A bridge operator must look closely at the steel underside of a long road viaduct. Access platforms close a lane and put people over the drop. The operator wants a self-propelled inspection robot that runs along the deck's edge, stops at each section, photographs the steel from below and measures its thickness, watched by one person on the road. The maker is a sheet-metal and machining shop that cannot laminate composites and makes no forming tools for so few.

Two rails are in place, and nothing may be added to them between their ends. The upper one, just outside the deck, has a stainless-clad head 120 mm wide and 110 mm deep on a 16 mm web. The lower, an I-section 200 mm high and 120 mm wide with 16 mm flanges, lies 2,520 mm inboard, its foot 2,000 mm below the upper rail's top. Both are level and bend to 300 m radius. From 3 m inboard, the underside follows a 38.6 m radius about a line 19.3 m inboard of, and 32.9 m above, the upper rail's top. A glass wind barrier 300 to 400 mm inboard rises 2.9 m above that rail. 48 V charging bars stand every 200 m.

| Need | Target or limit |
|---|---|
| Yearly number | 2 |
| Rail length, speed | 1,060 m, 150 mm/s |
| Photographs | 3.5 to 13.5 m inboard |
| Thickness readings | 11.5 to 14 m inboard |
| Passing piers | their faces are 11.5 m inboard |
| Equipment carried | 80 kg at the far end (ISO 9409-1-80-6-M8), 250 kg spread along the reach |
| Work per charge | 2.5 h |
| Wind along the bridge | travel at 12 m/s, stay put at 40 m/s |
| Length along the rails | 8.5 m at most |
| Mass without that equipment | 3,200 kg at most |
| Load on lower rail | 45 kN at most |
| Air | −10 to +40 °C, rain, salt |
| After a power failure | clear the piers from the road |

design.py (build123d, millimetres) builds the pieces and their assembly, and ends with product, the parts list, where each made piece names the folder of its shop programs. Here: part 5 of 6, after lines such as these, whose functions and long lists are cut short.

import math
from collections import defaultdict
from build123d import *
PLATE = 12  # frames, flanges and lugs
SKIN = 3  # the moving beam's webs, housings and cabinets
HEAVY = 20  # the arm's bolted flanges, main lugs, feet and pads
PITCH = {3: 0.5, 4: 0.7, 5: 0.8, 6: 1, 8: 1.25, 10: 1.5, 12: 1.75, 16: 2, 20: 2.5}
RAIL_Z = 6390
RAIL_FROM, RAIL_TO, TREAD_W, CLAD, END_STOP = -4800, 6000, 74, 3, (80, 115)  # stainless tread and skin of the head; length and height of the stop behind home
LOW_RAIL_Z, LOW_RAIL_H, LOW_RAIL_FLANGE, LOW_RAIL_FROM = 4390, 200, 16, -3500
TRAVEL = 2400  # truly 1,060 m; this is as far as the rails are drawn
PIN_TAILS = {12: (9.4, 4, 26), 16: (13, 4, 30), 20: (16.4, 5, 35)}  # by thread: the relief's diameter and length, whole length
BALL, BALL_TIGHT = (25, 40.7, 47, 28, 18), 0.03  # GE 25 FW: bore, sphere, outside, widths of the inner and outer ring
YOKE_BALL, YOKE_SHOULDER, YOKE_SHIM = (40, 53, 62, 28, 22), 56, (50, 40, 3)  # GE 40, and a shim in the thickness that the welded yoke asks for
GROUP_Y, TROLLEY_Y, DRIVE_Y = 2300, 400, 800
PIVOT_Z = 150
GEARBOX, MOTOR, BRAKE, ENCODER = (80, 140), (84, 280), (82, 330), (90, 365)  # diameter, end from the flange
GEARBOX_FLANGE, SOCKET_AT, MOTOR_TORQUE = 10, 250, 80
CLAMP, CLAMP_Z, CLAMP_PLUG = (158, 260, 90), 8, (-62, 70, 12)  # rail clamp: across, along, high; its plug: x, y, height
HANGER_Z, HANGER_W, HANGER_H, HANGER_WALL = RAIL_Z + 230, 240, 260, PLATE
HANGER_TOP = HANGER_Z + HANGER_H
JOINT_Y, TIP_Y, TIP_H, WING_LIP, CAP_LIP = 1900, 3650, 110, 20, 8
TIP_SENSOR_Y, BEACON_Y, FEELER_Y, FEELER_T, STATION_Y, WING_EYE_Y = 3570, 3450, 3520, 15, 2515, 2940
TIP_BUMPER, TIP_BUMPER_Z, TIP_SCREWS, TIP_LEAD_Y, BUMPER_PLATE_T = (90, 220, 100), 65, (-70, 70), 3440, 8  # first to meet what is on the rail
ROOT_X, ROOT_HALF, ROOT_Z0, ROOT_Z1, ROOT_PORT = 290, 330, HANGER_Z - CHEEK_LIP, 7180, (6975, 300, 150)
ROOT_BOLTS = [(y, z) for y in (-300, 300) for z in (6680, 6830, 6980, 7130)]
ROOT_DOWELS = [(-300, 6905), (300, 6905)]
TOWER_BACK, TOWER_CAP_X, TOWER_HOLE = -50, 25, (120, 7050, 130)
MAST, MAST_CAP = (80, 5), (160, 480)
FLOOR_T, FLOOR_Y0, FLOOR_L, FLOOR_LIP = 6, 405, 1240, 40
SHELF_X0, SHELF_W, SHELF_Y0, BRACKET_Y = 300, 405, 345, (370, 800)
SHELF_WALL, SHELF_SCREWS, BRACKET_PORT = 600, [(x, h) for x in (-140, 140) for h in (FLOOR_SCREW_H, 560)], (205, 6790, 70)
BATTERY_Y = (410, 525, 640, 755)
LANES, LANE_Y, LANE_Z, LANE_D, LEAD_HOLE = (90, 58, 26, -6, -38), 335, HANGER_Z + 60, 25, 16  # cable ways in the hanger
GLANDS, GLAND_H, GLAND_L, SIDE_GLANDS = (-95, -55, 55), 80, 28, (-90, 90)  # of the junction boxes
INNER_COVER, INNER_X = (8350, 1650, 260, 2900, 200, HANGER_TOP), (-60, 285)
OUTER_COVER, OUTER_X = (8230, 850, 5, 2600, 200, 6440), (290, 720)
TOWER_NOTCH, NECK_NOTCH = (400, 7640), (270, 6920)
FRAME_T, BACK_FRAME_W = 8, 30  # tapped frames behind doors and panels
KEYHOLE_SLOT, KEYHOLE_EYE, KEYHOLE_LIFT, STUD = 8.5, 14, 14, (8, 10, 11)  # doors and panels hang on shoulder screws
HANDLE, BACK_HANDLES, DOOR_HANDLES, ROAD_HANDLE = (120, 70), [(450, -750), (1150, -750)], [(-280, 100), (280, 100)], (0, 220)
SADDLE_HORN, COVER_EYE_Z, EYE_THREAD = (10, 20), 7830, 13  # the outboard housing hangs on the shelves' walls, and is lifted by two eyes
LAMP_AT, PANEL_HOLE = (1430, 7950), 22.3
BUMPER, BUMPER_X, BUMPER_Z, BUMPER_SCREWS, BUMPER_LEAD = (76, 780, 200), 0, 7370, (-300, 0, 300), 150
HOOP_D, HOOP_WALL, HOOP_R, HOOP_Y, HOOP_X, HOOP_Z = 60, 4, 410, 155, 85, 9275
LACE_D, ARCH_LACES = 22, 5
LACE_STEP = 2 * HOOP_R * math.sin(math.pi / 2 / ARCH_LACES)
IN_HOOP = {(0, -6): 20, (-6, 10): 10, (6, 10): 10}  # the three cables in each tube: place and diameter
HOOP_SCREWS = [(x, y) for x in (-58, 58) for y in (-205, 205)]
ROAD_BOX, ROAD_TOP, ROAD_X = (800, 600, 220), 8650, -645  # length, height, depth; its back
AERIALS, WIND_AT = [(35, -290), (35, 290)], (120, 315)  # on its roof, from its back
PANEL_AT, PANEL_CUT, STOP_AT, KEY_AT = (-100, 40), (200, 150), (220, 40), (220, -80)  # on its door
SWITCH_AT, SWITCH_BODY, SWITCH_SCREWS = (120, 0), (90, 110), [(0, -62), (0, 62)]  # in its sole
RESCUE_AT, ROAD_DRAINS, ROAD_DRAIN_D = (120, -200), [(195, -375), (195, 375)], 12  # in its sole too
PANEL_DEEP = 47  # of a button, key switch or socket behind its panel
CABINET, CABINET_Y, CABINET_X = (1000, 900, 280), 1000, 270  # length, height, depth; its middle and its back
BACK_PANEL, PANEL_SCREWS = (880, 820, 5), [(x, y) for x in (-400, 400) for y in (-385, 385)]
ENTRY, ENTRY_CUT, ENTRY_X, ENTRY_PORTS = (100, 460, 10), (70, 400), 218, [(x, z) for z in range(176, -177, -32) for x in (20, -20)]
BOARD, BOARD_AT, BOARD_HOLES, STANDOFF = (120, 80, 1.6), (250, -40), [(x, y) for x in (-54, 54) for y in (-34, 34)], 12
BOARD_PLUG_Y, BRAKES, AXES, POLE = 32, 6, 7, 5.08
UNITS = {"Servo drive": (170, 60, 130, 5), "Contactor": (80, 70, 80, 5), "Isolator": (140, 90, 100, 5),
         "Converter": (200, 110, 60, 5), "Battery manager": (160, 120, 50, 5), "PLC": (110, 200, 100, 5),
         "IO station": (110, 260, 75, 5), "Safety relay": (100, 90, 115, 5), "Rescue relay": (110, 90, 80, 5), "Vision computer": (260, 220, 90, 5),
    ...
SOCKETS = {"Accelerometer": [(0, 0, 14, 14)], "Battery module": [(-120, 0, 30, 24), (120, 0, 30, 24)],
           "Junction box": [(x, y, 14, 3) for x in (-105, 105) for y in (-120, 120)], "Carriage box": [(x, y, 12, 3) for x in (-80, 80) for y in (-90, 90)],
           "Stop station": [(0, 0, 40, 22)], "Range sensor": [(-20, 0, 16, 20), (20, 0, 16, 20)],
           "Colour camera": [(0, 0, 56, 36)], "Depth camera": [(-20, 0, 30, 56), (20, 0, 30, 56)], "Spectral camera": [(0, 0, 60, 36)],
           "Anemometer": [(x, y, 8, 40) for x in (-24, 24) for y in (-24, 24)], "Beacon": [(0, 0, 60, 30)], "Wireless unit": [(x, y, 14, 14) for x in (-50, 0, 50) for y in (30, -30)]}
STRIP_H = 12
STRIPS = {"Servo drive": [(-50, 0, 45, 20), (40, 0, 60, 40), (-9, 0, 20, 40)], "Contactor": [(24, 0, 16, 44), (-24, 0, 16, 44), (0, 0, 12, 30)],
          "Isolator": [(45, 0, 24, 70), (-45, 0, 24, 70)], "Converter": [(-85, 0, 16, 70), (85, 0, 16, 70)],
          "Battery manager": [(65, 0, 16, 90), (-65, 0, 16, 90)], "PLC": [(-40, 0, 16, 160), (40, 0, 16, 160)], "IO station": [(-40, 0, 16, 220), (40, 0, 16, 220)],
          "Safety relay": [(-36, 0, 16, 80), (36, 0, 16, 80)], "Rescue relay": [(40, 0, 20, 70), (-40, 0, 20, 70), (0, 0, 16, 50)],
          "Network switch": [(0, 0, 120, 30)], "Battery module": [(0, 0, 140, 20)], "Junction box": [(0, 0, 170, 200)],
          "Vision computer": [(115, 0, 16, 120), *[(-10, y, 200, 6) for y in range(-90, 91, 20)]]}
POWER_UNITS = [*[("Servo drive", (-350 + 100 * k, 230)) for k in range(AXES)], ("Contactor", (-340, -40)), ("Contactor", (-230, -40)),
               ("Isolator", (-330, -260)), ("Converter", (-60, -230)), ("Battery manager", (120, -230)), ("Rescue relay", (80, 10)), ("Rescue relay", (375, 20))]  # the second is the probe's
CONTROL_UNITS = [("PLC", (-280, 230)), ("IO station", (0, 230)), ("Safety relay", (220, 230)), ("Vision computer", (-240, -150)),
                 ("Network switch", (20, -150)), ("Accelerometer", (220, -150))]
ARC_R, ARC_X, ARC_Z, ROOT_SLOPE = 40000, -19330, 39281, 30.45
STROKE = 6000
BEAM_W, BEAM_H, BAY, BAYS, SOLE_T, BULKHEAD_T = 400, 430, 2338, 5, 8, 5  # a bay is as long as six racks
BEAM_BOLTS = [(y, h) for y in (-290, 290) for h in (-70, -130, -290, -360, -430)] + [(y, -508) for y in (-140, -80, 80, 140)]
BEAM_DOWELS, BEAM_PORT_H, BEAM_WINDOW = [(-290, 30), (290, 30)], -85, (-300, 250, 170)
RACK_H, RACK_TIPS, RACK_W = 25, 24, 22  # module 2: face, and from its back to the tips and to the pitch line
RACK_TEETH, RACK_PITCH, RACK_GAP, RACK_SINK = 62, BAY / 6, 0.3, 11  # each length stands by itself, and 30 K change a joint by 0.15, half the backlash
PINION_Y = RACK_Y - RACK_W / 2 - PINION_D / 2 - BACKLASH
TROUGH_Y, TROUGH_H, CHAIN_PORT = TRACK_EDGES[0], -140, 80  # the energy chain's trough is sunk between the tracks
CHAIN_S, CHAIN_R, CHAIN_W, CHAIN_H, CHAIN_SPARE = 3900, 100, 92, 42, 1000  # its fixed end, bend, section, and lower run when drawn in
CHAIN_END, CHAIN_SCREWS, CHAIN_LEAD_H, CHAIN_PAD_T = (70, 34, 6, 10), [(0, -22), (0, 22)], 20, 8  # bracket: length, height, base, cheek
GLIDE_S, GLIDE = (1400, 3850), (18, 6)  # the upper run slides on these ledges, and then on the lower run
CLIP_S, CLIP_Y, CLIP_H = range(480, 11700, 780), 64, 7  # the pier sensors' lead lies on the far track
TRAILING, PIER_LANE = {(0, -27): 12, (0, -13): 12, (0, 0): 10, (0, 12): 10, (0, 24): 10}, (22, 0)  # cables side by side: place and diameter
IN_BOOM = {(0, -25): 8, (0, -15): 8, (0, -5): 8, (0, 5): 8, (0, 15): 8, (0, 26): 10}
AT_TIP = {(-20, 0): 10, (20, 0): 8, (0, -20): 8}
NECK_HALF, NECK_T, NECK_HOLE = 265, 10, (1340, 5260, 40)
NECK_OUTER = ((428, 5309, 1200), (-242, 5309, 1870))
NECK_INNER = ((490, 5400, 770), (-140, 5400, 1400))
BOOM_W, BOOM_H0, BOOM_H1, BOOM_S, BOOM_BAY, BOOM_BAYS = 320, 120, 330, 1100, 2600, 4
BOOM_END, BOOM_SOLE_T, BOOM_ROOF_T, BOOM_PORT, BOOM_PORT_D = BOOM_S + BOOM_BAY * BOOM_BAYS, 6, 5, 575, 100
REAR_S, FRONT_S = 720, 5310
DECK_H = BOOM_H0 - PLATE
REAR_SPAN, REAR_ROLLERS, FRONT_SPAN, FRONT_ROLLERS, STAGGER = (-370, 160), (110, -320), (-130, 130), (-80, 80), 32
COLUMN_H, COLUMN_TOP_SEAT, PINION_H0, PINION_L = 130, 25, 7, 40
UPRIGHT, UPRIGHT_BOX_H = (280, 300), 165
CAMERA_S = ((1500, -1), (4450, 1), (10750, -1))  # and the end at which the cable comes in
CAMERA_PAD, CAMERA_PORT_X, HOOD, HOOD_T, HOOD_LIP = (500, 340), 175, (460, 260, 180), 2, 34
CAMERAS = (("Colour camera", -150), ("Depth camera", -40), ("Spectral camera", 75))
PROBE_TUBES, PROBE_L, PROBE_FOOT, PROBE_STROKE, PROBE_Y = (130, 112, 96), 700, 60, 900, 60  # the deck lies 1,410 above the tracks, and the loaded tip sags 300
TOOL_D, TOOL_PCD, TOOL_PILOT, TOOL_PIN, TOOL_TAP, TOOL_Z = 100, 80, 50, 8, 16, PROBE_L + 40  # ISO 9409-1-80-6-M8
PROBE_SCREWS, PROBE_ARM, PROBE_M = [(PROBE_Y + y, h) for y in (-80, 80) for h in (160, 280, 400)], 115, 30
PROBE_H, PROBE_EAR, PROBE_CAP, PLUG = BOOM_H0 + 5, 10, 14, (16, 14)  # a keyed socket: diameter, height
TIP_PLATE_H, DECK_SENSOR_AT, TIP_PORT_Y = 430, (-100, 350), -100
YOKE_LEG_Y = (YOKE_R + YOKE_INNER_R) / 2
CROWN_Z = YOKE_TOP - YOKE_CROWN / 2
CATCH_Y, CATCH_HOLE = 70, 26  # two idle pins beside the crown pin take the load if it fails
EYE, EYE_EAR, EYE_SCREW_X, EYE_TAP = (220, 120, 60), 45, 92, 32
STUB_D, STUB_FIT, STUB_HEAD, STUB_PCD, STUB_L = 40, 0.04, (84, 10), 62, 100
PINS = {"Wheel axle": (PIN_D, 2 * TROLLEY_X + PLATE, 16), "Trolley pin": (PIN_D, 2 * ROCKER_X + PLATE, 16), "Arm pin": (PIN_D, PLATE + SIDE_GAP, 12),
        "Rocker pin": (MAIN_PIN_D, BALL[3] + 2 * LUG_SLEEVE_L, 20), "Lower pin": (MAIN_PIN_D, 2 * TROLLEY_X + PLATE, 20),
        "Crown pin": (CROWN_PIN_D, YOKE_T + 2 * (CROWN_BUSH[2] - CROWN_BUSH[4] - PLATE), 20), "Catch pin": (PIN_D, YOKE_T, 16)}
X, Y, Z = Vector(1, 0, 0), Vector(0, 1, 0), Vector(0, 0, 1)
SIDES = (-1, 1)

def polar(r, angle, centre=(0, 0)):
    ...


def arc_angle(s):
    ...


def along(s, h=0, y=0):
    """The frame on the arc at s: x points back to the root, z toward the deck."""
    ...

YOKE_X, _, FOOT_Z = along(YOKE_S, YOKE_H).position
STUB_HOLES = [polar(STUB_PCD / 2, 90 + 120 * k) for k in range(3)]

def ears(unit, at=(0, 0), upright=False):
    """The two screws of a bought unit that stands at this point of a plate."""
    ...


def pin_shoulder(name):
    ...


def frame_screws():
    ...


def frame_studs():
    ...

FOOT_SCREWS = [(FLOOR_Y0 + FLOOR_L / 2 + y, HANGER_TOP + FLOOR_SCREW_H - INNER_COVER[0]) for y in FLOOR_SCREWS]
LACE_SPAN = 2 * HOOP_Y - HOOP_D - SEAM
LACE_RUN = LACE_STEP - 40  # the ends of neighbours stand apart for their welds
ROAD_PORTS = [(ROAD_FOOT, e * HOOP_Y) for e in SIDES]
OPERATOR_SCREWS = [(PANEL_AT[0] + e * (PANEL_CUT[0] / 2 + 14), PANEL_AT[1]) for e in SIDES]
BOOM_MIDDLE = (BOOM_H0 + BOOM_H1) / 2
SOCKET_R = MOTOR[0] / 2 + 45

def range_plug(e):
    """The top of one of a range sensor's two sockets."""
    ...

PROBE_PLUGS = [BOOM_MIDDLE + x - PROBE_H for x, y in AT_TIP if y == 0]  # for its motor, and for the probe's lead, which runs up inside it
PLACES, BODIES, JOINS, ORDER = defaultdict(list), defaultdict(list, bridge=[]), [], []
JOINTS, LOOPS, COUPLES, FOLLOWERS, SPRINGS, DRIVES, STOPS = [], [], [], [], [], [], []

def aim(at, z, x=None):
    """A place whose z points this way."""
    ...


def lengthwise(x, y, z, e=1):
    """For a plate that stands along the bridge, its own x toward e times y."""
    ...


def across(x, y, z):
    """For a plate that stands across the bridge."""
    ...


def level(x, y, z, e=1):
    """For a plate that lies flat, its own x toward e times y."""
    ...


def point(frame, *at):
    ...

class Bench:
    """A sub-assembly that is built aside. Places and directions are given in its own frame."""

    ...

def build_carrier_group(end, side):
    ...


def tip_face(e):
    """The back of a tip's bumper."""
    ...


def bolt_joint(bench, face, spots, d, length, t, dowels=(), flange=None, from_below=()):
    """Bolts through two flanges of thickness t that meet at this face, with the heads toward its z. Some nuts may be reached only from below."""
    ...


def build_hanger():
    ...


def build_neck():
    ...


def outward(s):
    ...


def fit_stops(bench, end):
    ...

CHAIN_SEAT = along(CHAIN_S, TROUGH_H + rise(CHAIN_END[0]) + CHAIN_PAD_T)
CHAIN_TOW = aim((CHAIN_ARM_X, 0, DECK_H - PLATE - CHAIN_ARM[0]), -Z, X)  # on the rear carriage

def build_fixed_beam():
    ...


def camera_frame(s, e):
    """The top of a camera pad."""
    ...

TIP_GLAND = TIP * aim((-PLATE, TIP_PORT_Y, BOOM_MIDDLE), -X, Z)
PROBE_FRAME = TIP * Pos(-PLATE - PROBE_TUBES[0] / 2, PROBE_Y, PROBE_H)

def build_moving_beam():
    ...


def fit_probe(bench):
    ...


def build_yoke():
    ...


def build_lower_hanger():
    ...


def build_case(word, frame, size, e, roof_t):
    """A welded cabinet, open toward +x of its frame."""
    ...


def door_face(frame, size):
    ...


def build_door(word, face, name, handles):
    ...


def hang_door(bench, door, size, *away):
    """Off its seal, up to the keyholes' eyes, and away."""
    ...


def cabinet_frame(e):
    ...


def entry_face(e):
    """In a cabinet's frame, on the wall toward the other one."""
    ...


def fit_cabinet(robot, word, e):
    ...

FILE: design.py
def fill_cabinet(robot, word, e, units):
    """Panel, door and the housing's back come along the wind barrier, with the robot on its rails."""
    face, door = cabinet_frame(e) * lengthwise(SKIN + PLATE + BACK_PANEL[2], 0, SKIN + CABINET[1] / 2), door_face(cabinet_frame(e), CABINET)
    panel = Bench(word.lower() + " panel", face)
    panel.put(word + " panel", Pos(0, 0, -BACK_PANEL[2] / 2))
    for unit, at in units:
        panel.unit(unit, Pos(*at) * Rot(0, 0, 90), "Screw M5x10")
    if units is POWER_UNITS:
        panel.each("Standoff", Pos(*BOARD_AT), BOARD_HOLES)
        panel.put("Brake board", Pos(*BOARD_AT, STANDOFF))
        panel.each("Screw M3x6", Pos(*BOARD_AT), BOARD_HOLES, STANDOFF + BOARD[2])
    robot.take(panel, [-X * 380, Y * e * 1300])
    robot.each("Screw M6x16", face, PANEL_SCREWS, 0, 400)
    hang_door(robot, build_door("Cabinet", door, word.lower() + " door", DOOR_HANDLES), CABINET, -X * 130, Y * e * 1300)
    back, outside = Bench(word.lower() + " back"), lengthwise(INNER_X[0], 0, INNER_COVER[0], -1)
    sheet = back.put("Inner back", lengthwise(INNER_X[0] + SKIN / 2, 0, INNER_COVER[0], e))
    for y, z in BACK_HANDLES:
        back.put("Handle", outside * Pos(-e * y, z), -X, weld=[sheet])
    robot.each("Shoulder screw", outside, [(-e * y, z) for y, z in frame_studs()], -SKIN)
    robot.take(back, [-X * 5, Z * KEYHOLE_LIFT, -X * 130, Y * e * 1800])
    robot.each("Button screw M6x10", outside, [(-e * y, z) for y, z in FOOT_SCREWS + frame_screws()])


def build_inner_cover():
    cover, top, rims, frames, faces = Bench("inner cover"), INNER_COVER[0], [], [], []
    for e, piece in zip(SIDES, ("Inner rim near", "Inner rim far")):
        rims.append(cover.put(piece, aim((sum(INNER_X) / 2, 0, top), -Z, Y * e), Y * e, weld=rims))
    for e, rim in zip(SIDES, rims):
        frames.append(cover.put("Back frame", lengthwise(INNER_X[0] + SKIN + FRAME_T / 2, 0, top, e), -X, weld=[rim] + frames))
        faces.append(cover.put("Inner face", lengthwise(INNER_X[1] - SKIN / 2, 0, top, e), X, weld=[rim] + faces))
    for e in SIDES:
        cover.put("Lamp", aim((INNER_X[1], e * LAMP_AT[0], LAMP_AT[1]), X), X)
        cover.put("Panel nut", aim((INNER_X[1] - SKIN, e * LAMP_AT[0], LAMP_AT[1]), -X), -X, 60)
        cover.put("Bumper", aim((BUMPER_X, e * INNER_COVER[1], BUMPER_Z), Y * e, -X * e), Y * e)
        cover.each("Button screw M6x10", aim((BUMPER_X, e * (INNER_COVER[1] - SKIN), BUMPER_Z), -Y * e, X * e), [(0, u) for u in BUMPER_SCREWS])
    return cover


def build_outer_cover():
    cover, top, rims, faces = Bench("outer cover"), OUTER_COVER[0], [], []
    for e in SIDES:
        rims.append(cover.put("Outer rim", aim((SHELF_X0 + SHELF_W / 2, 0, top), -Z, Y * e), Y * e, weld=rims))
        faces.append(cover.put("Outer face", lengthwise(OUTER_X[1] - SKIN / 2, 0, top, e), X, weld=rims[-1:] + faces))
        cover.put("Outer floor", level(SHELF_X0 + SHELF_W / 2, e * NECK_NOTCH[0], OUTER_COVER[5] + SKIN / 2, e), -Z, weld=[rims[-1], faces[-1]])
        cover.put("Cover saddle", across(SHELF_X0 + SHELF_W / 2, e * (OUTER_COVER[1] - SKIN - FLOOR_T / 2), HANGER_TOP + SHELF_WALL), -X, 600, weld=rims[-1:])
    for e in SIDES:
        eye = aim((SHELF_X0 + SHELF_W / 2, e * OUTER_COVER[1], COVER_EYE_Z), Y * e, Z)
        cover.put("Eye bolt", eye, Y * e, 60)
        cover.nuts("Flange nut M8", eye, [(0, 0)], SKIN)
    return cover


ROAD_H = SKIN + ROAD_BOX[1] + PLATE
ROAD_FRAME = Pos(ROAD_X, 0, ROAD_TOP - ROAD_H) * Rot(0, 0, 180)
ROAD_DOOR = door_face(ROAD_FRAME, ROAD_BOX)


def build_road_box():
    box = build_case("Road box", ROAD_FRAME, ROAD_BOX, 1, PLATE)
    box.unit("Wireless unit", lengthwise(SKIN + FRAME_T, 0, SKIN + ROAD_BOX[1] / 2), "Screw M5x10")
    box.each("Aerial", Pos(0, 0, ROAD_H), AERIALS)
    box.grommet(Pos(*WIND_AT, ROAD_H), "Road box roof-1", "Anemometer gland")
    box.unit("Anemometer", level(*WIND_AT, ROAD_H), "Screw M6x12")
    for port in ROAD_PORTS:
        box.grommet(aim((*port, ROAD_H - PLATE), -Z, X), "Road box roof-1", "Hoop gland")
    for drain in ROAD_DRAINS:
        box.grommet(aim((*drain, 0), -Z), "Road box sole-1", "Drain plug")
    box.put("Rescue socket", aim((*RESCUE_AT, 0), -Z), -Z)
    box.put("Panel nut", Pos(*RESCUE_AT, SKIN), Z, 60)
    sole = aim((*SWITCH_AT, 0), -Z, X)
    box.put("Main switch", sole, -Z)
    box.each("Screw M5x20", sole, SWITCH_SCREWS, 7)
    box.nuts("Lock nut M5", sole, SWITCH_SCREWS, SKIN)
    return box


def fit_road_box_door(hoop):
    door = build_door("Road box", ROAD_DOOR, "road box door", [ROAD_HANDLE])
    door.put("Operator panel", Pos(*PANEL_AT))
    door.each("Screw M5x20", Location(), OPERATOR_SCREWS, 7)
    door.nuts("Lock nut M5", Location(), OPERATOR_SCREWS, SKIN)
    for piece, at in (("Stop button", STOP_AT), ("Key switch", KEY_AT)):
        door.put(piece, Pos(*at))
        door.put("Panel nut", aim((*at, -SKIN), -Z), -Z, 60)
    hang_door(hoop, door, ROAD_BOX, -X * 400)


HOOP_FEET = Pos(HOOP_X, 0, INNER_COVER[0]), Pos(HOOP_X - 2 * HOOP_R, 0, ROAD_TOP)


def build_hoop():
    hoop, centre = Bench("hoop"), (HOOP_X - HOOP_R, HOOP_Z)
    near = hoop.put("Hoop tube", Pos(centre[0], -HOOP_Y, HOOP_Z))
    nodes = [(HOOP_X, HOOP_Z - k * LACE_STEP) for k in (3, 2, 1)] + [polar(HOOP_R, 180 * k / ARCH_LACES, centre) for k in range(ARCH_LACES + 1)]
    nodes += [(HOOP_X - 2 * HOOP_R, HOOP_Z - k * LACE_STEP) for k in (1, 2)]
    laces = []
    for k, (a, b) in enumerate(zip(nodes, nodes[1:])):
        a, b = Vector(a[0], 0, a[1]), Vector(b[0], 0, b[1])
        run, span = (b - a).normalized() * (-1) ** k, Y
        axis = (run * LACE_RUN + span * LACE_SPAN).normalized()
        laces.append(hoop.put("Hoop lace", aim((a + b) / 2, axis, (run * LACE_SPAN - span * LACE_RUN).normalized()), Y, weld=[near]))
    far = hoop.put("Hoop tube", Pos(centre[0], HOOP_Y, HOOP_Z), Y, weld=laces)
    for foot in HOOP_FEET:
        hoop.put("Hoop foot", foot * Pos(0, 0, PLATE / 2), -Z, weld=[near, far])
    hoop.take(build_road_box(), -Z, 900)
    hoop.each("Bolt M12x25", HOOP_FEET[1], HOOP_SCREWS, PLATE)
    fit_road_box_door(hoop)
    return hoop


def build_robot():
    reach = TIP_Y + BUMPER_PLATE_T + TIP_BUMPER[2]
    behind = RAIL_FROM + END_STOP[0] + reach
    JOINTS.append({"name": "travel", "type": "slide", "on": "bridge", "moves": "carrier", "at": [0, 0, RAIL_Z], "axis": [0, 1, 0], "range": [behind, TRAVEL]})
    STOPS.append({"joint": "travel", "at": behind, "between": ["Tip bumper-1", "End stop-1"]})
    JOINTS.append({"name": "extension", "type": "hinge", "on": "carrier", "moves": "extension", "at": [ARC_X, 0, ARC_Z], "axis": [0, 1, 0], "range": [0, arc_angle(STROKE)]})
    robot = build_hanger()
    for e, end in zip(SIDES, ("near", "far")):
        robot.take(build_carrier_group(end, e), -Z, 900)
        for f in SIDES:
            robot.put("Lug sleeve", aim((f * BALL[3] / 2, e * GROUP_Y, RAIL_Z + PIVOT_Z), X * f), X * f, 150, glue=[f"Hanger lug-{len(PLACES['Lug sleeve']) + 1}"])
        robot.pin("Rocker pin", (0, e * GROUP_Y, RAIL_Z + PIVOT_Z))
    robot.take(build_neck(), X, 900)
    bolt_joint(robot, lengthwise(ROOT_X - HEAVY, 0, 0), ROOT_BOLTS, 16, 60, HEAVY, ROOT_DOWELS, "Root plate-2", [(y, z) for y, z in ROOT_BOLTS if z < HANGER_TOP])
    robot.take(build_fixed_beam(), outward(0))
    bolt_joint(robot, along(0) * lengthwise(HEAVY, 0, 0), BEAM_BOLTS, 16, 60, HEAVY, BEAM_DOWELS, "Beam flange-1")
    robot.take(build_moving_beam(), outward(BAY * BAYS), 300, turn={"at": [ARC_X, 0, ARC_Z], "axis": [0, 1, 0], "angle": arc_angle(BAY * BAYS)})
    fit_stops(robot, "front")
    fit_probe(robot)
    robot.take(build_yoke(), Z, 1500)
    for e in SIDES:
        face = aim((YOKE_X, e * (YOKE_LEG_Y + EYE[2] / 2), FOOT_Z), Y * e, -X * e)
        robot.put("Yoke shim", face * Pos(0, 0, -EYE[2] - YOKE_SHIM[2]), -Z, 150, "yoke")
        robot.put("Yoke pin", face, Y * e, body="yoke")
        robot.each("Screw M8x25", face, STUB_HOLES, STUB_HEAD[1], body="yoke")
    robot.take(build_lower_hanger(), Z)
    robot.pin("Crown pin", (YOKE_X, 0, CROWN_Z), "lower hanger")
    for e in SIDES:
        robot.pin("Catch pin", (YOKE_X, e * CATCH_Y, CROWN_Z), "yoke")
    for word, e in (("Power", -1), ("Control", 1)):
        fit_cabinet(robot, word, e)
    robot.take(build_inner_cover(), Z, 1600)
    robot.each("Button screw M6x10", lengthwise(INNER_X[1], 0, INNER_COVER[0]), [(e * y, z) for e in SIDES for y, z in FOOT_SCREWS])
    for e in SIDES:
        for y in BATTERY_Y:
            shelf = Pos(SHELF_X0 + SHELF_W / 2, e * y, HANGER_TOP + FLOOR_T)
            robot.unit("Battery module", shelf, "Screw M8x20", 1600)
            robot.nuts("Flange nut M8", shelf, ears("Battery module"), FLOOR_T)
    robot.take(build_outer_cover(), [Z * (SADDLE_HORN[1] + 5), X * 1500])
    for e in SIDES:
        robot.each("Button screw M6x10", aim((SHELF_X0 + SHELF_W / 2, e * OUTER_COVER[1], HANGER_TOP), Y * e, -X * e), SHELF_SCREWS)
    for e in SIDES:
        robot.put("Cable sleeve", HOOP_FEET[0] * Pos(0, e * HOOP_Y, -SKIN), press=["Mast cap-1"])
    robot.take(build_hoop(), Z, 1000)
    robot.each("Bolt M12x30", HOOP_FEET[0], HOOP_SCREWS, PLATE)
    fill_cabinet(robot, "Power", -1, POWER_UNITS)
    fill_cabinet(robot, "Control", 1, CONTROL_UNITS)
    site = Bench("site", body="bridge")
    skins = [site.copy("Rail cladding", Pos(0, (RAIL_FROM + RAIL_TO) / 2, RAIL_Z) * Rot(0, 0, 90 - 90 * e)) for e in SIDES]
    site.step([site.copy(piece, Pos(0, 0, RAIL_Z)) for piece in ("Upper rail", "Rail tread", "End stop", "Trip cam")] + skins, Z, 0)
    site.put("Lower rail", Pos(YOKE_X, 0, LOW_RAIL_Z), -Z)
    site.take(robot, Y, RAIL_TO + reach + 300)  # on slings from the hanger's flanges and the cross tube, with the set screws backed off and the clamps released by hand
    ORDER.extend(site.steps)


def copies(name, shape):
    return [at * shape for at in PLACES[name]]


# ---- Cables and their ways under the covers

POWER, CONTROL = SIDES
CABLES, PORTS = [], {POWER: [], CONTROL: []}
MOTOR_LEAD = (12, "black rubber")  # 2 x 1.5 mm2, brake pair and encoder pairs
HEAVY_LEAD = (20, "black rubber")  # 2 x 16 mm2 for 90 C, and a signal pair
SUPPLY_LEAD, PROBE_LEAD = (10, "black rubber"), (10, "black rubber")  # 2 x 4 mm2; 2 x 1 mm2 and encoder pairs
SAFETY_LEAD = (6, "yellow plastic")  # two channels
RESCUE_LEAD, ENCODER_LEAD = (10, "black rubber"), (6, "#d8c070 plastic")  # 2 x 2.5 mm2 and three cores for both coils and the brakes; four pairs
DATA_LEAD, STOP_LEAD, THIN_LEAD, FINE_LEAD = (10, "green plastic"), (10, "yellow plastic"), (8, "grey plastic"), (6, "grey plastic")
CORES = ((8, "red plastic"), (8, "black plastic"))  # 16 mm2 each, for 90 C
CROSSING_X = HOOP_X - MAST[0] / 2 - 25  # where cables pass the masts


def lead(kind, *route, bend=4):
    """A cable in straight runs with round bends. The route is points; a body's name says what holds those after it."""
    body, corners = "carrier", []
    for item in route:
        if isinstance(item, str):
            body = item
        else:
            corners.append((body, item.position if isinstance(item, Location) else Vector(item)))
    runs = [b - a for (_, a), (_, b) in zip(corners, corners[1:])]
    room = [run.length / (1 if k in (0, len(runs) - 1) else 2) - 0.5 for k, run in enumerate(runs)]
    ways = [run.normalized() for run in runs]
    marks = [(*corners[0], ways[0])]
    for k, (body, at) in enumerate(corners[1:-1]):
        reach = min(bend * kind[0], room[k], room[k + 1])
        marks += [(body, at - ways[k] * reach, ways[k]), (body, at + ways[k + 1] * reach, ways[k + 1])]
    marks.append((*corners[-1], ways[-1]))
    CABLES.append({"d": kind[0], "finish": kind[1], "through": [[body, [round(v, 1) for v in at], [round(v, 3) for v in to]] for body, at, to in marks]})


def terminal(unit, copy=1, k=0, shift=(0, 0)):
    """The top of a unit's socket or terminal strip."""
    high = UNITS[unit][2]
    spots = [(x, y, high + h) for x, y, _, h in SOCKETS.get(unit, ())] + [(x, y, high + STRIP_H) for x, y, *_ in STRIPS.get(unit, ())]
    return (PLACES[unit][copy - 1] * Pos(*spots[k]) * Pos(*shift)).position


def at_x(at, x):
    return Vector(x, at.Y, at.Z)


def bridge_over(kind, a, b):
    """A link between two terminals of one panel."""
    x = min(a.X, b.X) - 4 * kind[0]
    lead(kind, a, at_x(a, x), at_x(b, x), b)


def both_poles(a, b):
    """Plus and minus side by side, between two places (unit, copy, strip, x, y) on terminal strips."""
    for core, e in zip(CORES, SIDES):
        bridge_over(core, *(terminal(unit, copy, k, (x, y + 5 * e)) for unit, copy, k, x, y in (a, b)))


def leave(cabinet, kind, start):
    """From a terminal through the next free port of the gland plate into the bay between the cabinets."""
    port = cabinet_frame(cabinet) * entry_face(cabinet) * Pos(*ENTRY_PORTS[len(PORTS[cabinet])])
    PORTS[cabinet].append(kind[0])
    return [start, at_x(start, min(port.position.X, start.X - 4 * kind[0])), *[(port * Pos(0, 0, out)).position for out in (-70, 85)]]


def past_masts(last, *ys):
    """Along the bay, at the height of a port. The two ports of one height keep apart."""
    x = CROSSING_X + last.X - CABINET_X + ENTRY_X + ENTRY_PORTS[1][0]
    return [(x, y, last.Z) for y in ys]


def down_at(route, x, y, z):
    """On from the bay, and straight down."""
    last = route[-1]
    crossing = [] if y * last.Y > 0 and abs(y) > NECK_HALF else past_masts(last, math.copysign(NECK_HALF, last.Y), y)
    return [*route, *crossing, (x, y, min(last.Z - 120, ROOT_Z1)), (x, y, z)]


def down_the_neck(route, lane):
    """Through the root plates, the neck and this lane of the gland in the beam's flange, into the open trough."""
    above, y = lane
    bends = [[(a + b) / 2 for a, b in zip(*pair)] for pair in zip(NECK_OUTER, NECK_INNER)]
    turns = [polar(r, angle, (cx, cz)) for (cx, cz, r), angles in zip(reversed(bends), ((66, 45, 25, 5), (-20, -40))) for angle in angles]
    return [*down_at(route, -above, y, ROOT_PORT[0] + above), (ROOT_X + 70, y, ROOT_PORT[0] + above), *[(u - above, y, z) for u, z in turns], *[along(s, BEAM_PORT_H + above, y) for s in (-130, 90)]]


def wire_supply():
    for e in SIDES:
        modules = [k + 1 + len(BATTERY_Y) * (e > 0) for k in range(len(BATTERY_Y))]
        for n, (a, b) in enumerate(zip(modules, modules[1:])):
            a, b = (terminal("Battery module", m, (n + 1) % 2) for m in (a, b))
            lead(HEAVY_LEAD, a, a + Z * 70, b + Z * 70, b)
        top = terminal("Battery module", modules[0])
        over = top + Z * 130
        lead(HEAVY_LEAD, *leave(POWER, HEAVY_LEAD, terminal("Isolator", 1, 0, (0, e * 20))), *[(ROOT_X - 80 - e * 20, f * 300, over.Z) for f in SIDES if f <= e], over, top)
    for e, start in zip(SIDES, (terminal("Isolator", 1, 1), terminal("Contactor", 1, 1, (0, -11)))):
        pole = (PLACES["Main switch"][0] * Pos(0, e * 25, -SWITCH_BODY[1])).position
        route = over_the_hoop(POWER, HEAVY_LEAD, start, e, 0)
        lead(HEAVY_LEAD, *route, (*route[-1][:2], pole.Z + 230), pole + Z * 110, pole)
    both_poles(("Battery manager", 1, 1, 0, 0), ("Isolator", 1, 0, 0, 0))
    both_poles(("Contactor", 1, 1, 0, 12), ("Converter", 1, 0, 0, 0))
    both_poles(("Contactor", 1, 0, 0, 0), ("Contactor", 2, 1, 0, 0))
    both_poles(("Contactor", 2, 0, 0, 0), ("Servo drive", 1, 1, 20, 0))
    bridge_over(FINE_LEAD, terminal("Contactor", 1, 2, (0, -8)), terminal("Contactor", 2, 2, (0, 8)))
    bridge_over(FINE_LEAD, terminal("Battery manager", 1, 0), terminal("Servo drive", 1, 2, (0, 13)))
    bridge_over(SAFETY_LEAD, terminal("Battery manager", 1, 1, (0, 30)), terminal("Isolator", 1, 1, (0, 25)))  # from the main switch's auxiliary contact
    board = PLACES["Brake board"][0] * Pos(0, 0, BOARD[2])
    for k in range(1, BRAKES + 1):
        bridge_over((5, "grey plastic"), (board * Pos((2 * k - BRAKES - 1) * POLE, BOARD_PLUG_Y)).position, terminal("Servo drive", k, 2))
    for k in range(1, AXES):
        both_poles(*[("Servo drive", n, 1, 20 - 40 * (k % 2), 0) for n in (k, k + 1)])
        bridge_over(FINE_LEAD, terminal("Servo drive", k, 2, (0, -13)), terminal("Servo drive", k + 1, 2, (0, 13)))
    for a, b in ((("PLC", 1, 0), ("Network switch", 1, 0, (45, 8))), (("Vision computer", 1, 0, (0, -40)), ("Network switch", 1, 0, (15, 0))), (("PLC", 1, 1), ("IO station", 1, 1, (0, 90))),
                 (("IO station", 1, 1, (0, -90)), ("Safety relay", 1, 1)), (("Accelerometer",), ("IO station", 1, 0, (0, -100))),
                 (("IO station", 1, 0, (0, 80)), ("Vision computer", 1, 0, (0, 40))), (("IO station", 1, 0, (0, 40)), ("Network switch", 1, 0, (45, -8)))):
        bridge_over(THIN_LEAD, terminal(*a), terminal(*b))
    for kind, a, b in ((SUPPLY_LEAD, terminal("Converter", 1, 1, (0, 15)), terminal("IO station", 1, 0, (0, 100))),
                       (THIN_LEAD, (board * Pos(0, -BOARD_PLUG_Y)).position, terminal("Safety relay", 1, 1, (0, 13))),
                       (THIN_LEAD, terminal("Contactor", 1, 2, (0, 8)), terminal("Safety relay", 1, 1, (0, -13))),
                       (SAFETY_LEAD, terminal("Servo drive", AXES, 2), terminal("Safety relay", 1, 1, (0, 30))),
                       (THIN_LEAD, terminal("Servo drive", AXES, 2, (0, -13)), terminal("PLC", 1, 0, (0, 60)))):
        near, far = leave(POWER, kind, a), leave(CONTROL, kind, b)
        lead(kind, *near, *past_masts(near[-1], -NECK_HALF, NECK_HALF), *reversed(far))


def wire_carrier_group(end, e):
    rocker, box = end + " rocker", PLACES["Junction box"][e > 0]
    length, width, high, _ = UNITS["Junction box"]
    feeds = [(MOTOR_LEAD, terminal("Servo drive", n + 2 * (e > 0))) for n in (1, 2)] + [(HEAVY_LEAD, terminal("Battery manager", 1, 0, (0, e * 25)))]
    for (kind, start), x, u in zip(feeds, LANES[1:], GLANDS):
        gland = (box * Pos(e * u, width / 2 + GLAND_L, GLAND_H)).position
        lead(kind, *down_at(leave(POWER, kind, start), x, e * LANE_Y, LANE_Z), (x, gland.Y, LANE_Z), (gland.X, gland.Y, LANE_Z), rocker, gland, bend=3.1)
    for n, f in enumerate(SIDES):
        gland = (box * Pos(f * (length / 2 + GLAND_L), SIDE_GLANDS[1], high / 2)).position
        socket = (PLACES["Motor"][n + 2 * (e > 0)] * Pos(SOCKET_R, 0, SOCKET_AT)).position
        sag = (gland + socket) / 2 - Z * 170
        drive, motor = f"{end} {'outer' if f == e else 'inner'} drive", PLACES["Motor"][n + 2 * (e > 0)].position
        lead(MOTOR_LEAD, rocker, gland, gland + Y * f * 90, sag, drive, socket - Y * f * 110, socket, bend=12)
        first, last = (BRAKE[1] + ENCODER[1]) / 2, GEARBOX[1] + 20
        lead(ENCODER_LEAD, drive, *[motor + X * u + Z * r for u, r in ((first, ENCODER[0] / 2), (first, ENCODER[0] - 15), (last, ENCODER[0] - 15), (last, MOTOR[0] / 2))])
    gland, shoe = ((box * Pos(*at)).position for at in ((e * (length / 2 + GLAND_L), SIDE_GLANDS[0], high / 2), (e * 90, -330, 20)))
    lead(HEAVY_LEAD, rocker, gland, gland + Y * e * 70, (shoe.X, gland.Y + e * 70, shoe.Z), shoe)
    sensor, beacon = Vector(0, e * TIP_SENSOR_Y, HANGER_Z), PLACES["Beacon"][e > 0]
    route = down_at(leave(CONTROL, THIN_LEAD, terminal("IO station", 1, 0, (0, 10 * e - 60))), LANES[4] + 4.5, e * LANE_Y, LANE_Z)
    lead(THIN_LEAD, *route, (LANES[4] + 4.5, e * FEELER_Y - e * 200, LANE_Z), (0, e * FEELER_Y - e * 100, LANE_Z - 15), sensor - Y * e * 20 + Z * 45, sensor - Y * e * 20)
    lead((5, "grey plastic"), sensor + Y * e * 20, sensor + Y * e * 20 + Z * 75, beacon * Pos(0, 0, -45), beacon)
    x, plug = CLAMP_PLUG[0], Vector(CLAMP_PLUG[0], e * GROUP_Y + CLAMP_PLUG[1], RAIL_Z + CLAMP_Z + CLAMP[2] + CLAMP_PLUG[2])
    route = down_at(leave(CONTROL, FINE_LEAD, terminal("IO station", 1, 1, (0, 10 * e))), LANES[4] - 4.5, e * LANE_Y, LANE_Z)
    lead(FINE_LEAD, *route, (x, e * JOINT_Y, LANE_Z), (x, e * GROUP_Y, LANE_Z), (x, e * GROUP_Y, HANGER_Z - 30), rocker, plug + Z * 70, plug)


def wire_trips(e):
    """From the safety relay to one end's stop station and, from inputs of their own, to its limit switch and bumper."""
    switch, station, bumper, high = PLACES["Limit switch"][e > 0], PLACES["Stop station"][e > 0], tip_face(e).position, LANE_Z + 50
    inward, outward = ([(switch * Pos(0, f * 4, h)).position for h in (-55, 0)] for f in SIDES)
    for f, ending in zip(SIDES, ([station * Pos(0, 0, h) for h in (-60, 0)], [(inward[0].X, e * WING_EYE_Y, inward[0].Z), *inward])):
        x, start = LANES[0] + 4 * f, terminal("Safety relay", 1, 0, (0, e * (13 + 4 * f)))
        lead(SAFETY_LEAD, *down_at(leave(CONTROL, SAFETY_LEAD, start), x, e * LANE_Y - 4.5, high), *[(x - 20, e * y, high) for y in (BRACKET_Y[1], GROUP_Y)], *ending)
    lead(SAFETY_LEAD, *reversed(outward), *[(0, e * TIP_LEAD_Y, z) for z in (LANE_Z - 15, bumper.Z)], bumper)


def over_the_hoop(cabinet, kind, start, e, lane):
    """From a cabinet through the tower, up a mast and along this lane of one of the hoop's tubes, into the road-side box."""
    out, aside = list(IN_HOOP)[lane]
    x, y, z, foot = HOOP_X + out, e * HOOP_Y + aside, TOWER_HOLE[1] + e * cabinet * (10 if lane else 30), HOOP_X - 2 * HOOP_R - out
    arch = [(x, z), (x, HOOP_Z - 80), *[polar(HOOP_R + 4 + out, angle, (HOOP_X - HOOP_R, HOOP_Z)) for angle in range(10, 180, 20)], (foot, HOOP_Z - 80), (foot, ROAD_TOP - 120)]
    return [*leave(cabinet, kind, start), (x, cabinet * (LANE_Y + 50), z), *[(u, y, v) for u, v in arch]]

def wire_housing():
    for e in SIDES:
        lamp, bumper = Vector(INNER_X[1] - 45, e * LAMP_AT[0], LAMP_AT[1]), Vector(BUMPER_X, e * INNER_COVER[1], BUMPER_Z - BUMPER_LEAD)
        for start, x, ending in ((terminal("IO station", 1, 0, (0, 10 * e - 20)), CROSSING_X, [at_x(lamp, CROSSING_X), lamp]),
                                 (terminal("Safety relay", 1, 0, (0, 25 * e)), BUMPER_X, [(BUMPER_X, bumper.Y - e * 80, lamp.Z), bumper - Y * e * 80, bumper])):
            route = leave(CONTROL, THIN_LEAD, start)
            lead(THIN_LEAD, *route, (x, route[-1].Y - 50 + e * 10, route[-1].Z + 150), (x, route[-1].Y - 50 + e * 10, lamp.Z), *ending)
    lock = PLACES["Home lock"][0].position
    route = down_at(leave(CONTROL, THIN_LEAD, terminal("IO station", 1, 0, (0, 20))), LANES[0], LANE_Y + 4.5, lock.Z)
    lead(THIN_LEAD, *route, at_x(lock, LANES[0]), lock)
    road, panel = [terminal("Wireless unit", 1, k) for k in range(6)], (ROAD_DOOR * Pos(*PANEL_AT, -50)).position
    lead(DATA_LEAD, *over_the_hoop(CONTROL, DATA_LEAD, terminal("Network switch", 1, 0, (-45, 0)), 1, 1), road[0] - X * 60, road[0])
    for lane, at, shift in ((2, STOP_AT, 0), (1, KEY_AT, 34)):
        back = (ROAD_DOOR * Pos(*at, -PANEL_DEEP)).position
        lead(STOP_LEAD, *over_the_hoop(CONTROL, STOP_LEAD, terminal("Safety relay", 1, 0, (0, shift)), -1, lane), back + X * 60, back)
    socket = (PLACES["Rescue socket"][0] * Pos(0, 0, -PANEL_DEEP)).position
    lead(RESCUE_LEAD, *over_the_hoop(POWER, RESCUE_LEAD, terminal("Rescue relay", 1, 2), 1, 2), socket + Z * 110, socket)
    for start, at in zip(road[2::2], AERIALS):
        stud = (ROAD_FRAME * Pos(*at, ROAD_H - 14)).position
        lead((5, "black rubber"), start, start - X * 40, stud - Z * 70, stud)
    wind = PLACES["Anemometer"][0].position
    lead(FINE_LEAD, road[5], road[5] - X * 40, wind - Z * 140, wind)
    lead(FINE_LEAD, road[1], road[1] - X * 35, panel + X * 35, panel)


def chain_way(y):
    """The middle line of the energy chain, from its fixed end round the loop to the rear carriage."""
    loop, low, corner = CHAIN_S + CHAIN_SPARE, TROUGH_H + CHAIN_H / 2, CHAIN_R / math.cos(math.radians(22.5))
    bend = [along(*polar(corner, angle - 67.5, (loop, low + CHAIN_R)), y) for angle in range(0, 180, 45)]
    glide = [along(s, low + CHAIN_H, y) for s in (GLIDE_S[1], sum(GLIDE_S) / 2, GLIDE_S[0] + 200)]
    fixed, towed = ([end * Pos(x, f * y, CHAIN_LEAD_H) for x in xs] for end, f, xs in ((CHAIN_SEAT, 1, (0, -100)), (along(REAR_S) * CHAIN_TOW, -1, (-100, 0))))
    return [*fixed, along(CHAIN_S + 300, low, y), *bend, *glide, "extension", *towed]


def wire_beams():
    rear, box_h = along(REAR_S), DECK_H + UPRIGHT_BOX_H
    for drive, e in zip((5, 6), SIDES):
        bridge_over(MOTOR_LEAD, terminal("Servo drive", drive), terminal("Rescue relay", 1, 0, (0, -e * 18)))
    bridge_over(PROBE_LEAD, terminal("Servo drive", AXES), terminal("Rescue relay", 2, 0))
    bridge_over(RESCUE_LEAD, terminal("Rescue relay", 1, 2, (0, -15)), terminal("Rescue relay", 2, 2))
    feeds = (*[(POWER, MOTOR_LEAD, terminal("Rescue relay", 1, 1, (0, e * 18))) for e in SIDES], (POWER, PROBE_LEAD, terminal("Rescue relay", 2, 1)),
             (POWER, SUPPLY_LEAD, terminal("Converter", 1, 1, (0, -15))), (CONTROL, DATA_LEAD, terminal("Network switch", 1, 0, (-15, 0))))
    tow_h = CHAIN_TOW.position.Z - CHAIN_LEAD_H
    for (cabinet, kind, start), (_, y) in zip(feeds, TRAILING):  # cables for chains, rated to bend at 7.5 d; the loop gives 8.3 d
        trough = [along(s, TROUGH_H + CHAIN_PAD_T + CHAIN_LEAD_H - 8 * (s < CHAIN_S - 300), y) for s in range(CHAIN_S - 3500, CHAIN_S, 825)]
        lead(kind, *down_the_neck(leave(cabinet, kind, start), (0, y)), *trough, *chain_way(y), *[rear * Pos(x, y, h) for x, h in ((0, tow_h), (0, box_h - 30), (REAR_SPAN[1], box_h - 30))])
    for e in SIDES:  # the gliding energy chain, 92 x 42 and R 100, is drawn as its two side bands
        lead((CHAIN_END[3], "black plastic"), *chain_way(e * (CHAIN_W - CHAIN_END[3]) / 2), bend=5)
    near, far = PLACES["Range sensor"][:2]
    route = down_the_neck(leave(CONTROL, FINE_LEAD, terminal("IO station", 1, 0, (0, 60))), PIER_LANE)
    clips = [along(s + u, CLIP_H - FINE_LEAD[0] / 2, CLIP_Y) for s in CLIP_S for u in (-40, 40)]
    lead(FINE_LEAD, *route, along(250, 40), *clips, along(BAY * BAYS + 58, 10, CLIP_Y), far * range_plug(1) * Pos(0, -40), far * range_plug(1))
    lead(FINE_LEAD, far * range_plug(-1), near * range_plug(1))
    box_x, box_half = REAR_SPAN[1] + UNITS["Carriage box"][2] / 2, UNITS["Carriage box"][0] / 2
    for e in SIDES:
        top = DECK_H + COLUMN_H + SOCKET_AT
        lead(MOTOR_LEAD, "extension", *[rear * Pos(x, e * y, h) for x, y, h in ((SOCKET_R, PINION_Y, top), (box_x, PINION_Y, top), (box_x, box_half + 75, box_h), (box_x, box_half, box_h))])

    def in_boom(lane, end):
        start, y = [rear * Pos(x, lane[1], box_h + 30) for x in (REAR_SPAN[1], -100)], lane[1]
        sole = [along(s, BOOM_H0 + BOOM_SOLE_T + 6, y) for s in range(BOOM_S + 500, end - 400, 650)]
        return ["extension", *start, *[along(BOOM_S) * Pos(x, y, BOOM_MIDDLE) for x in (70, -70)], *sole]

    lanes = list(IN_BOOM)
    for (s, e), lane in zip(CAMERA_S, lanes):
        pad = camera_frame(s, e)
        faces = [x + f * UNITS[camera][1] / 2 for camera, x in CAMERAS for f in SIDES]
        lead(THIN_LEAD, *in_boom(lane, s - e * CAMERA_PORT_X), *[pad * Pos(x, 0, h) for x, h in ((CAMERA_PORT_X, BOOM_MIDDLE - BOOM_H1 - 8), (CAMERA_PORT_X, 60), (faces[-1], 60))])
        for a, b in (faces[1:3], faces[3:5]):
            lead(THIN_LEAD, "extension", pad * Pos(a, 0, 60), pad * Pos(b, 0, 60))
    side, deck = -PROBE_TUBES[0] / 2, PLACES["Range sensor"][2] * range_plug(-1)
    endings = [[PROBE_FRAME * Pos(0, y, z) for y in (TIP_PORT_Y - PROBE_Y, side - PLUG[1])] for z in PROBE_PLUGS] + [[deck * Pos(x, y) for x, y in ((-105, -40), (0, -40), (0, 0))]]
    for kind, lane, port, ending in zip((PROBE_LEAD, THIN_LEAD, THIN_LEAD), reversed(lanes), AT_TIP, endings):
        lead(kind, *in_boom(lane, BOOM_END), TIP_GLAND * Pos(*port, -130), *[TIP_GLAND * Pos(*port, 50)] * (len(ending) > 2), *ending)
    cap = PROBE_L + 1.5 * PROBE_CAP
    lead((6, "black rubber"), "probe", *[PROBE_FRAME * Pos(x, y, h) for x, y, h in ((-PROBE_ARM, 0, TOOL_Z - 62), (-PROBE_ARM, 0, TOOL_Z - 110), (-PROBE_ARM, -55, TOOL_Z - 110), (-PROBE_ARM, -55, cap), (side, -55, cap))])
    earth = (PLACES["Junction box"][1] * Pos(-UNITS["Junction box"][0] / 2 - GLAND_L, SIDE_GLANDS[0], UNITS["Junction box"][2] / 2)).position
    lead((12, "white plastic"), "far rocker", earth, earth - Y * 100, "carrier", (250, 1700, 6120), (240, 620, 6050), (290, 560, 5690), (410, 520, 5400), (610, 420, 5160),
         along(90, 60, 250), along(0, 60, 250), bend=20)


def wire_robot():
    wire_supply()
    for e, end in zip(SIDES, ("near", "far")):
        wire_carrier_group(end, e)
        wire_trips(e)
    wire_housing()
    wire_beams()


YELLOW, ALU, ALU_BAR, STAINLESS = "#f2a412 paint", "aluminium 5052-H32", "aluminium 6061-T6", "stainless steel 316"
STEEL, ALLOY = "structural steel S355", "alloy steel 42CrMo4"
GEAR_MOTOR = "DC servo gear motor 48 V 200 W 3000 rpm, planetary gearbox 160:1 with hollow shaft 20, 80 N m, power-off brake 24 V 2 N m with hand release and a varistor at its coil, multi-turn encoder, crank hexagon, IP65"
RACK_SET = f"rack and pinion set, module 2, hardened stainless rack {RACK_H} x {RACK_TIPS} in lengths of {RACK_TEETH} teeth with its pitch line at {RACK_W}, pinion 30 teeth"
BALL_JOINT = "spherical plain bearing GE 25 FW, 25 x 47 x 28, stainless, on PTFE fabric, sealed"
YOKE_JOINT = "spherical plain bearing GE 40, 40 x 62 x 28, stainless, on PTFE fabric, sealed"
LIMIT_SWITCH = "safety limit switch 24 V with a sprung rotary head that trips at 15 degrees, 2 NC, IP67"
PROBE_ACTUATOR = "three-tube telescopic lead screw actuator with a 48 V 3 A motor, 1000 N, 40 mm/s, stroke 900, self-locking, encoder, signal lead inside, ISO 9409-1 flange, IP65"
RAIL_CLAMP = "spring-applied rail clamp for a head of 120, holds 10 kN on a wet rail, opened by 24 V 1 A or by hand, position switch, IP66"
UPPER_RAIL = "the bridge's upper rail, hollow head 120 x 110 clad in stainless steel, a length of it with its end stop and trip cam"
RAIL_GRAMS = (36 * (RAIL_TO - RAIL_FROM), 43 * (RAIL_TO - LOW_RAIL_FROM), round(1.75 * (RAIL_TO - RAIL_FROM)), 5400, round(8.4 * (RAIL_TO - RAIL_FROM)), 4800)
# Screws and bolts go into tapped holes with threadlocker, which also seals those in aluminium; racks and guide rails lie on paint and jointing paste.
# All nuts but the thin ones lock themselves.
SCREWS = [(3, 6), (5, 10), (5, 20), (6, 12), (6, 16), (6, 25), (8, 10), (8, 12), (8, 16), (8, 20), (8, 25), (8, 35), (8, 45)]
BOLTS = {(12, 25): 42, (12, 30): 46, (12, 40): 55, (16, 45): 110, (16, 60): 133}  # and their grams
FLANGE_NUT_GRAMS = {8: 7, 10: 11, 12: 19, 16: 44}


def made(material, finish, *names):
    return {name: {"folder": name.lower().replace(" ", "_"), "material": material, "finish": finish} for name in names}


def bought(name, finish, material, grams, *threads, **more):
    return {"bought": name, "finish": finish, "material": material, "grams": grams, **({"threads": list(threads)} if threads else {}), **more}


def thread(male, d, z0, z1, x=0, y=0, pitch=None):
    return {"male": male, "d": d, "pitch": pitch or PITCH[d], "from": [x, y, z0], "to": [x, y, z1]}


def thread_at(seat, d, z0, z1):
    """A tapped hole along the z of this frame."""
    return {**thread(False, d, z0, z1), "from": point(seat, 0, 0, z0), "to": point(seat, 0, 0, z1)}


def pin_threads(name):
    m, shoulder = PINS[name][2], pin_shoulder(name)
    neck, relief, length = PIN_TAILS[m]
    return [thread(True, m, shoulder - length, shoulder - relief - (m - neck) / 2)]
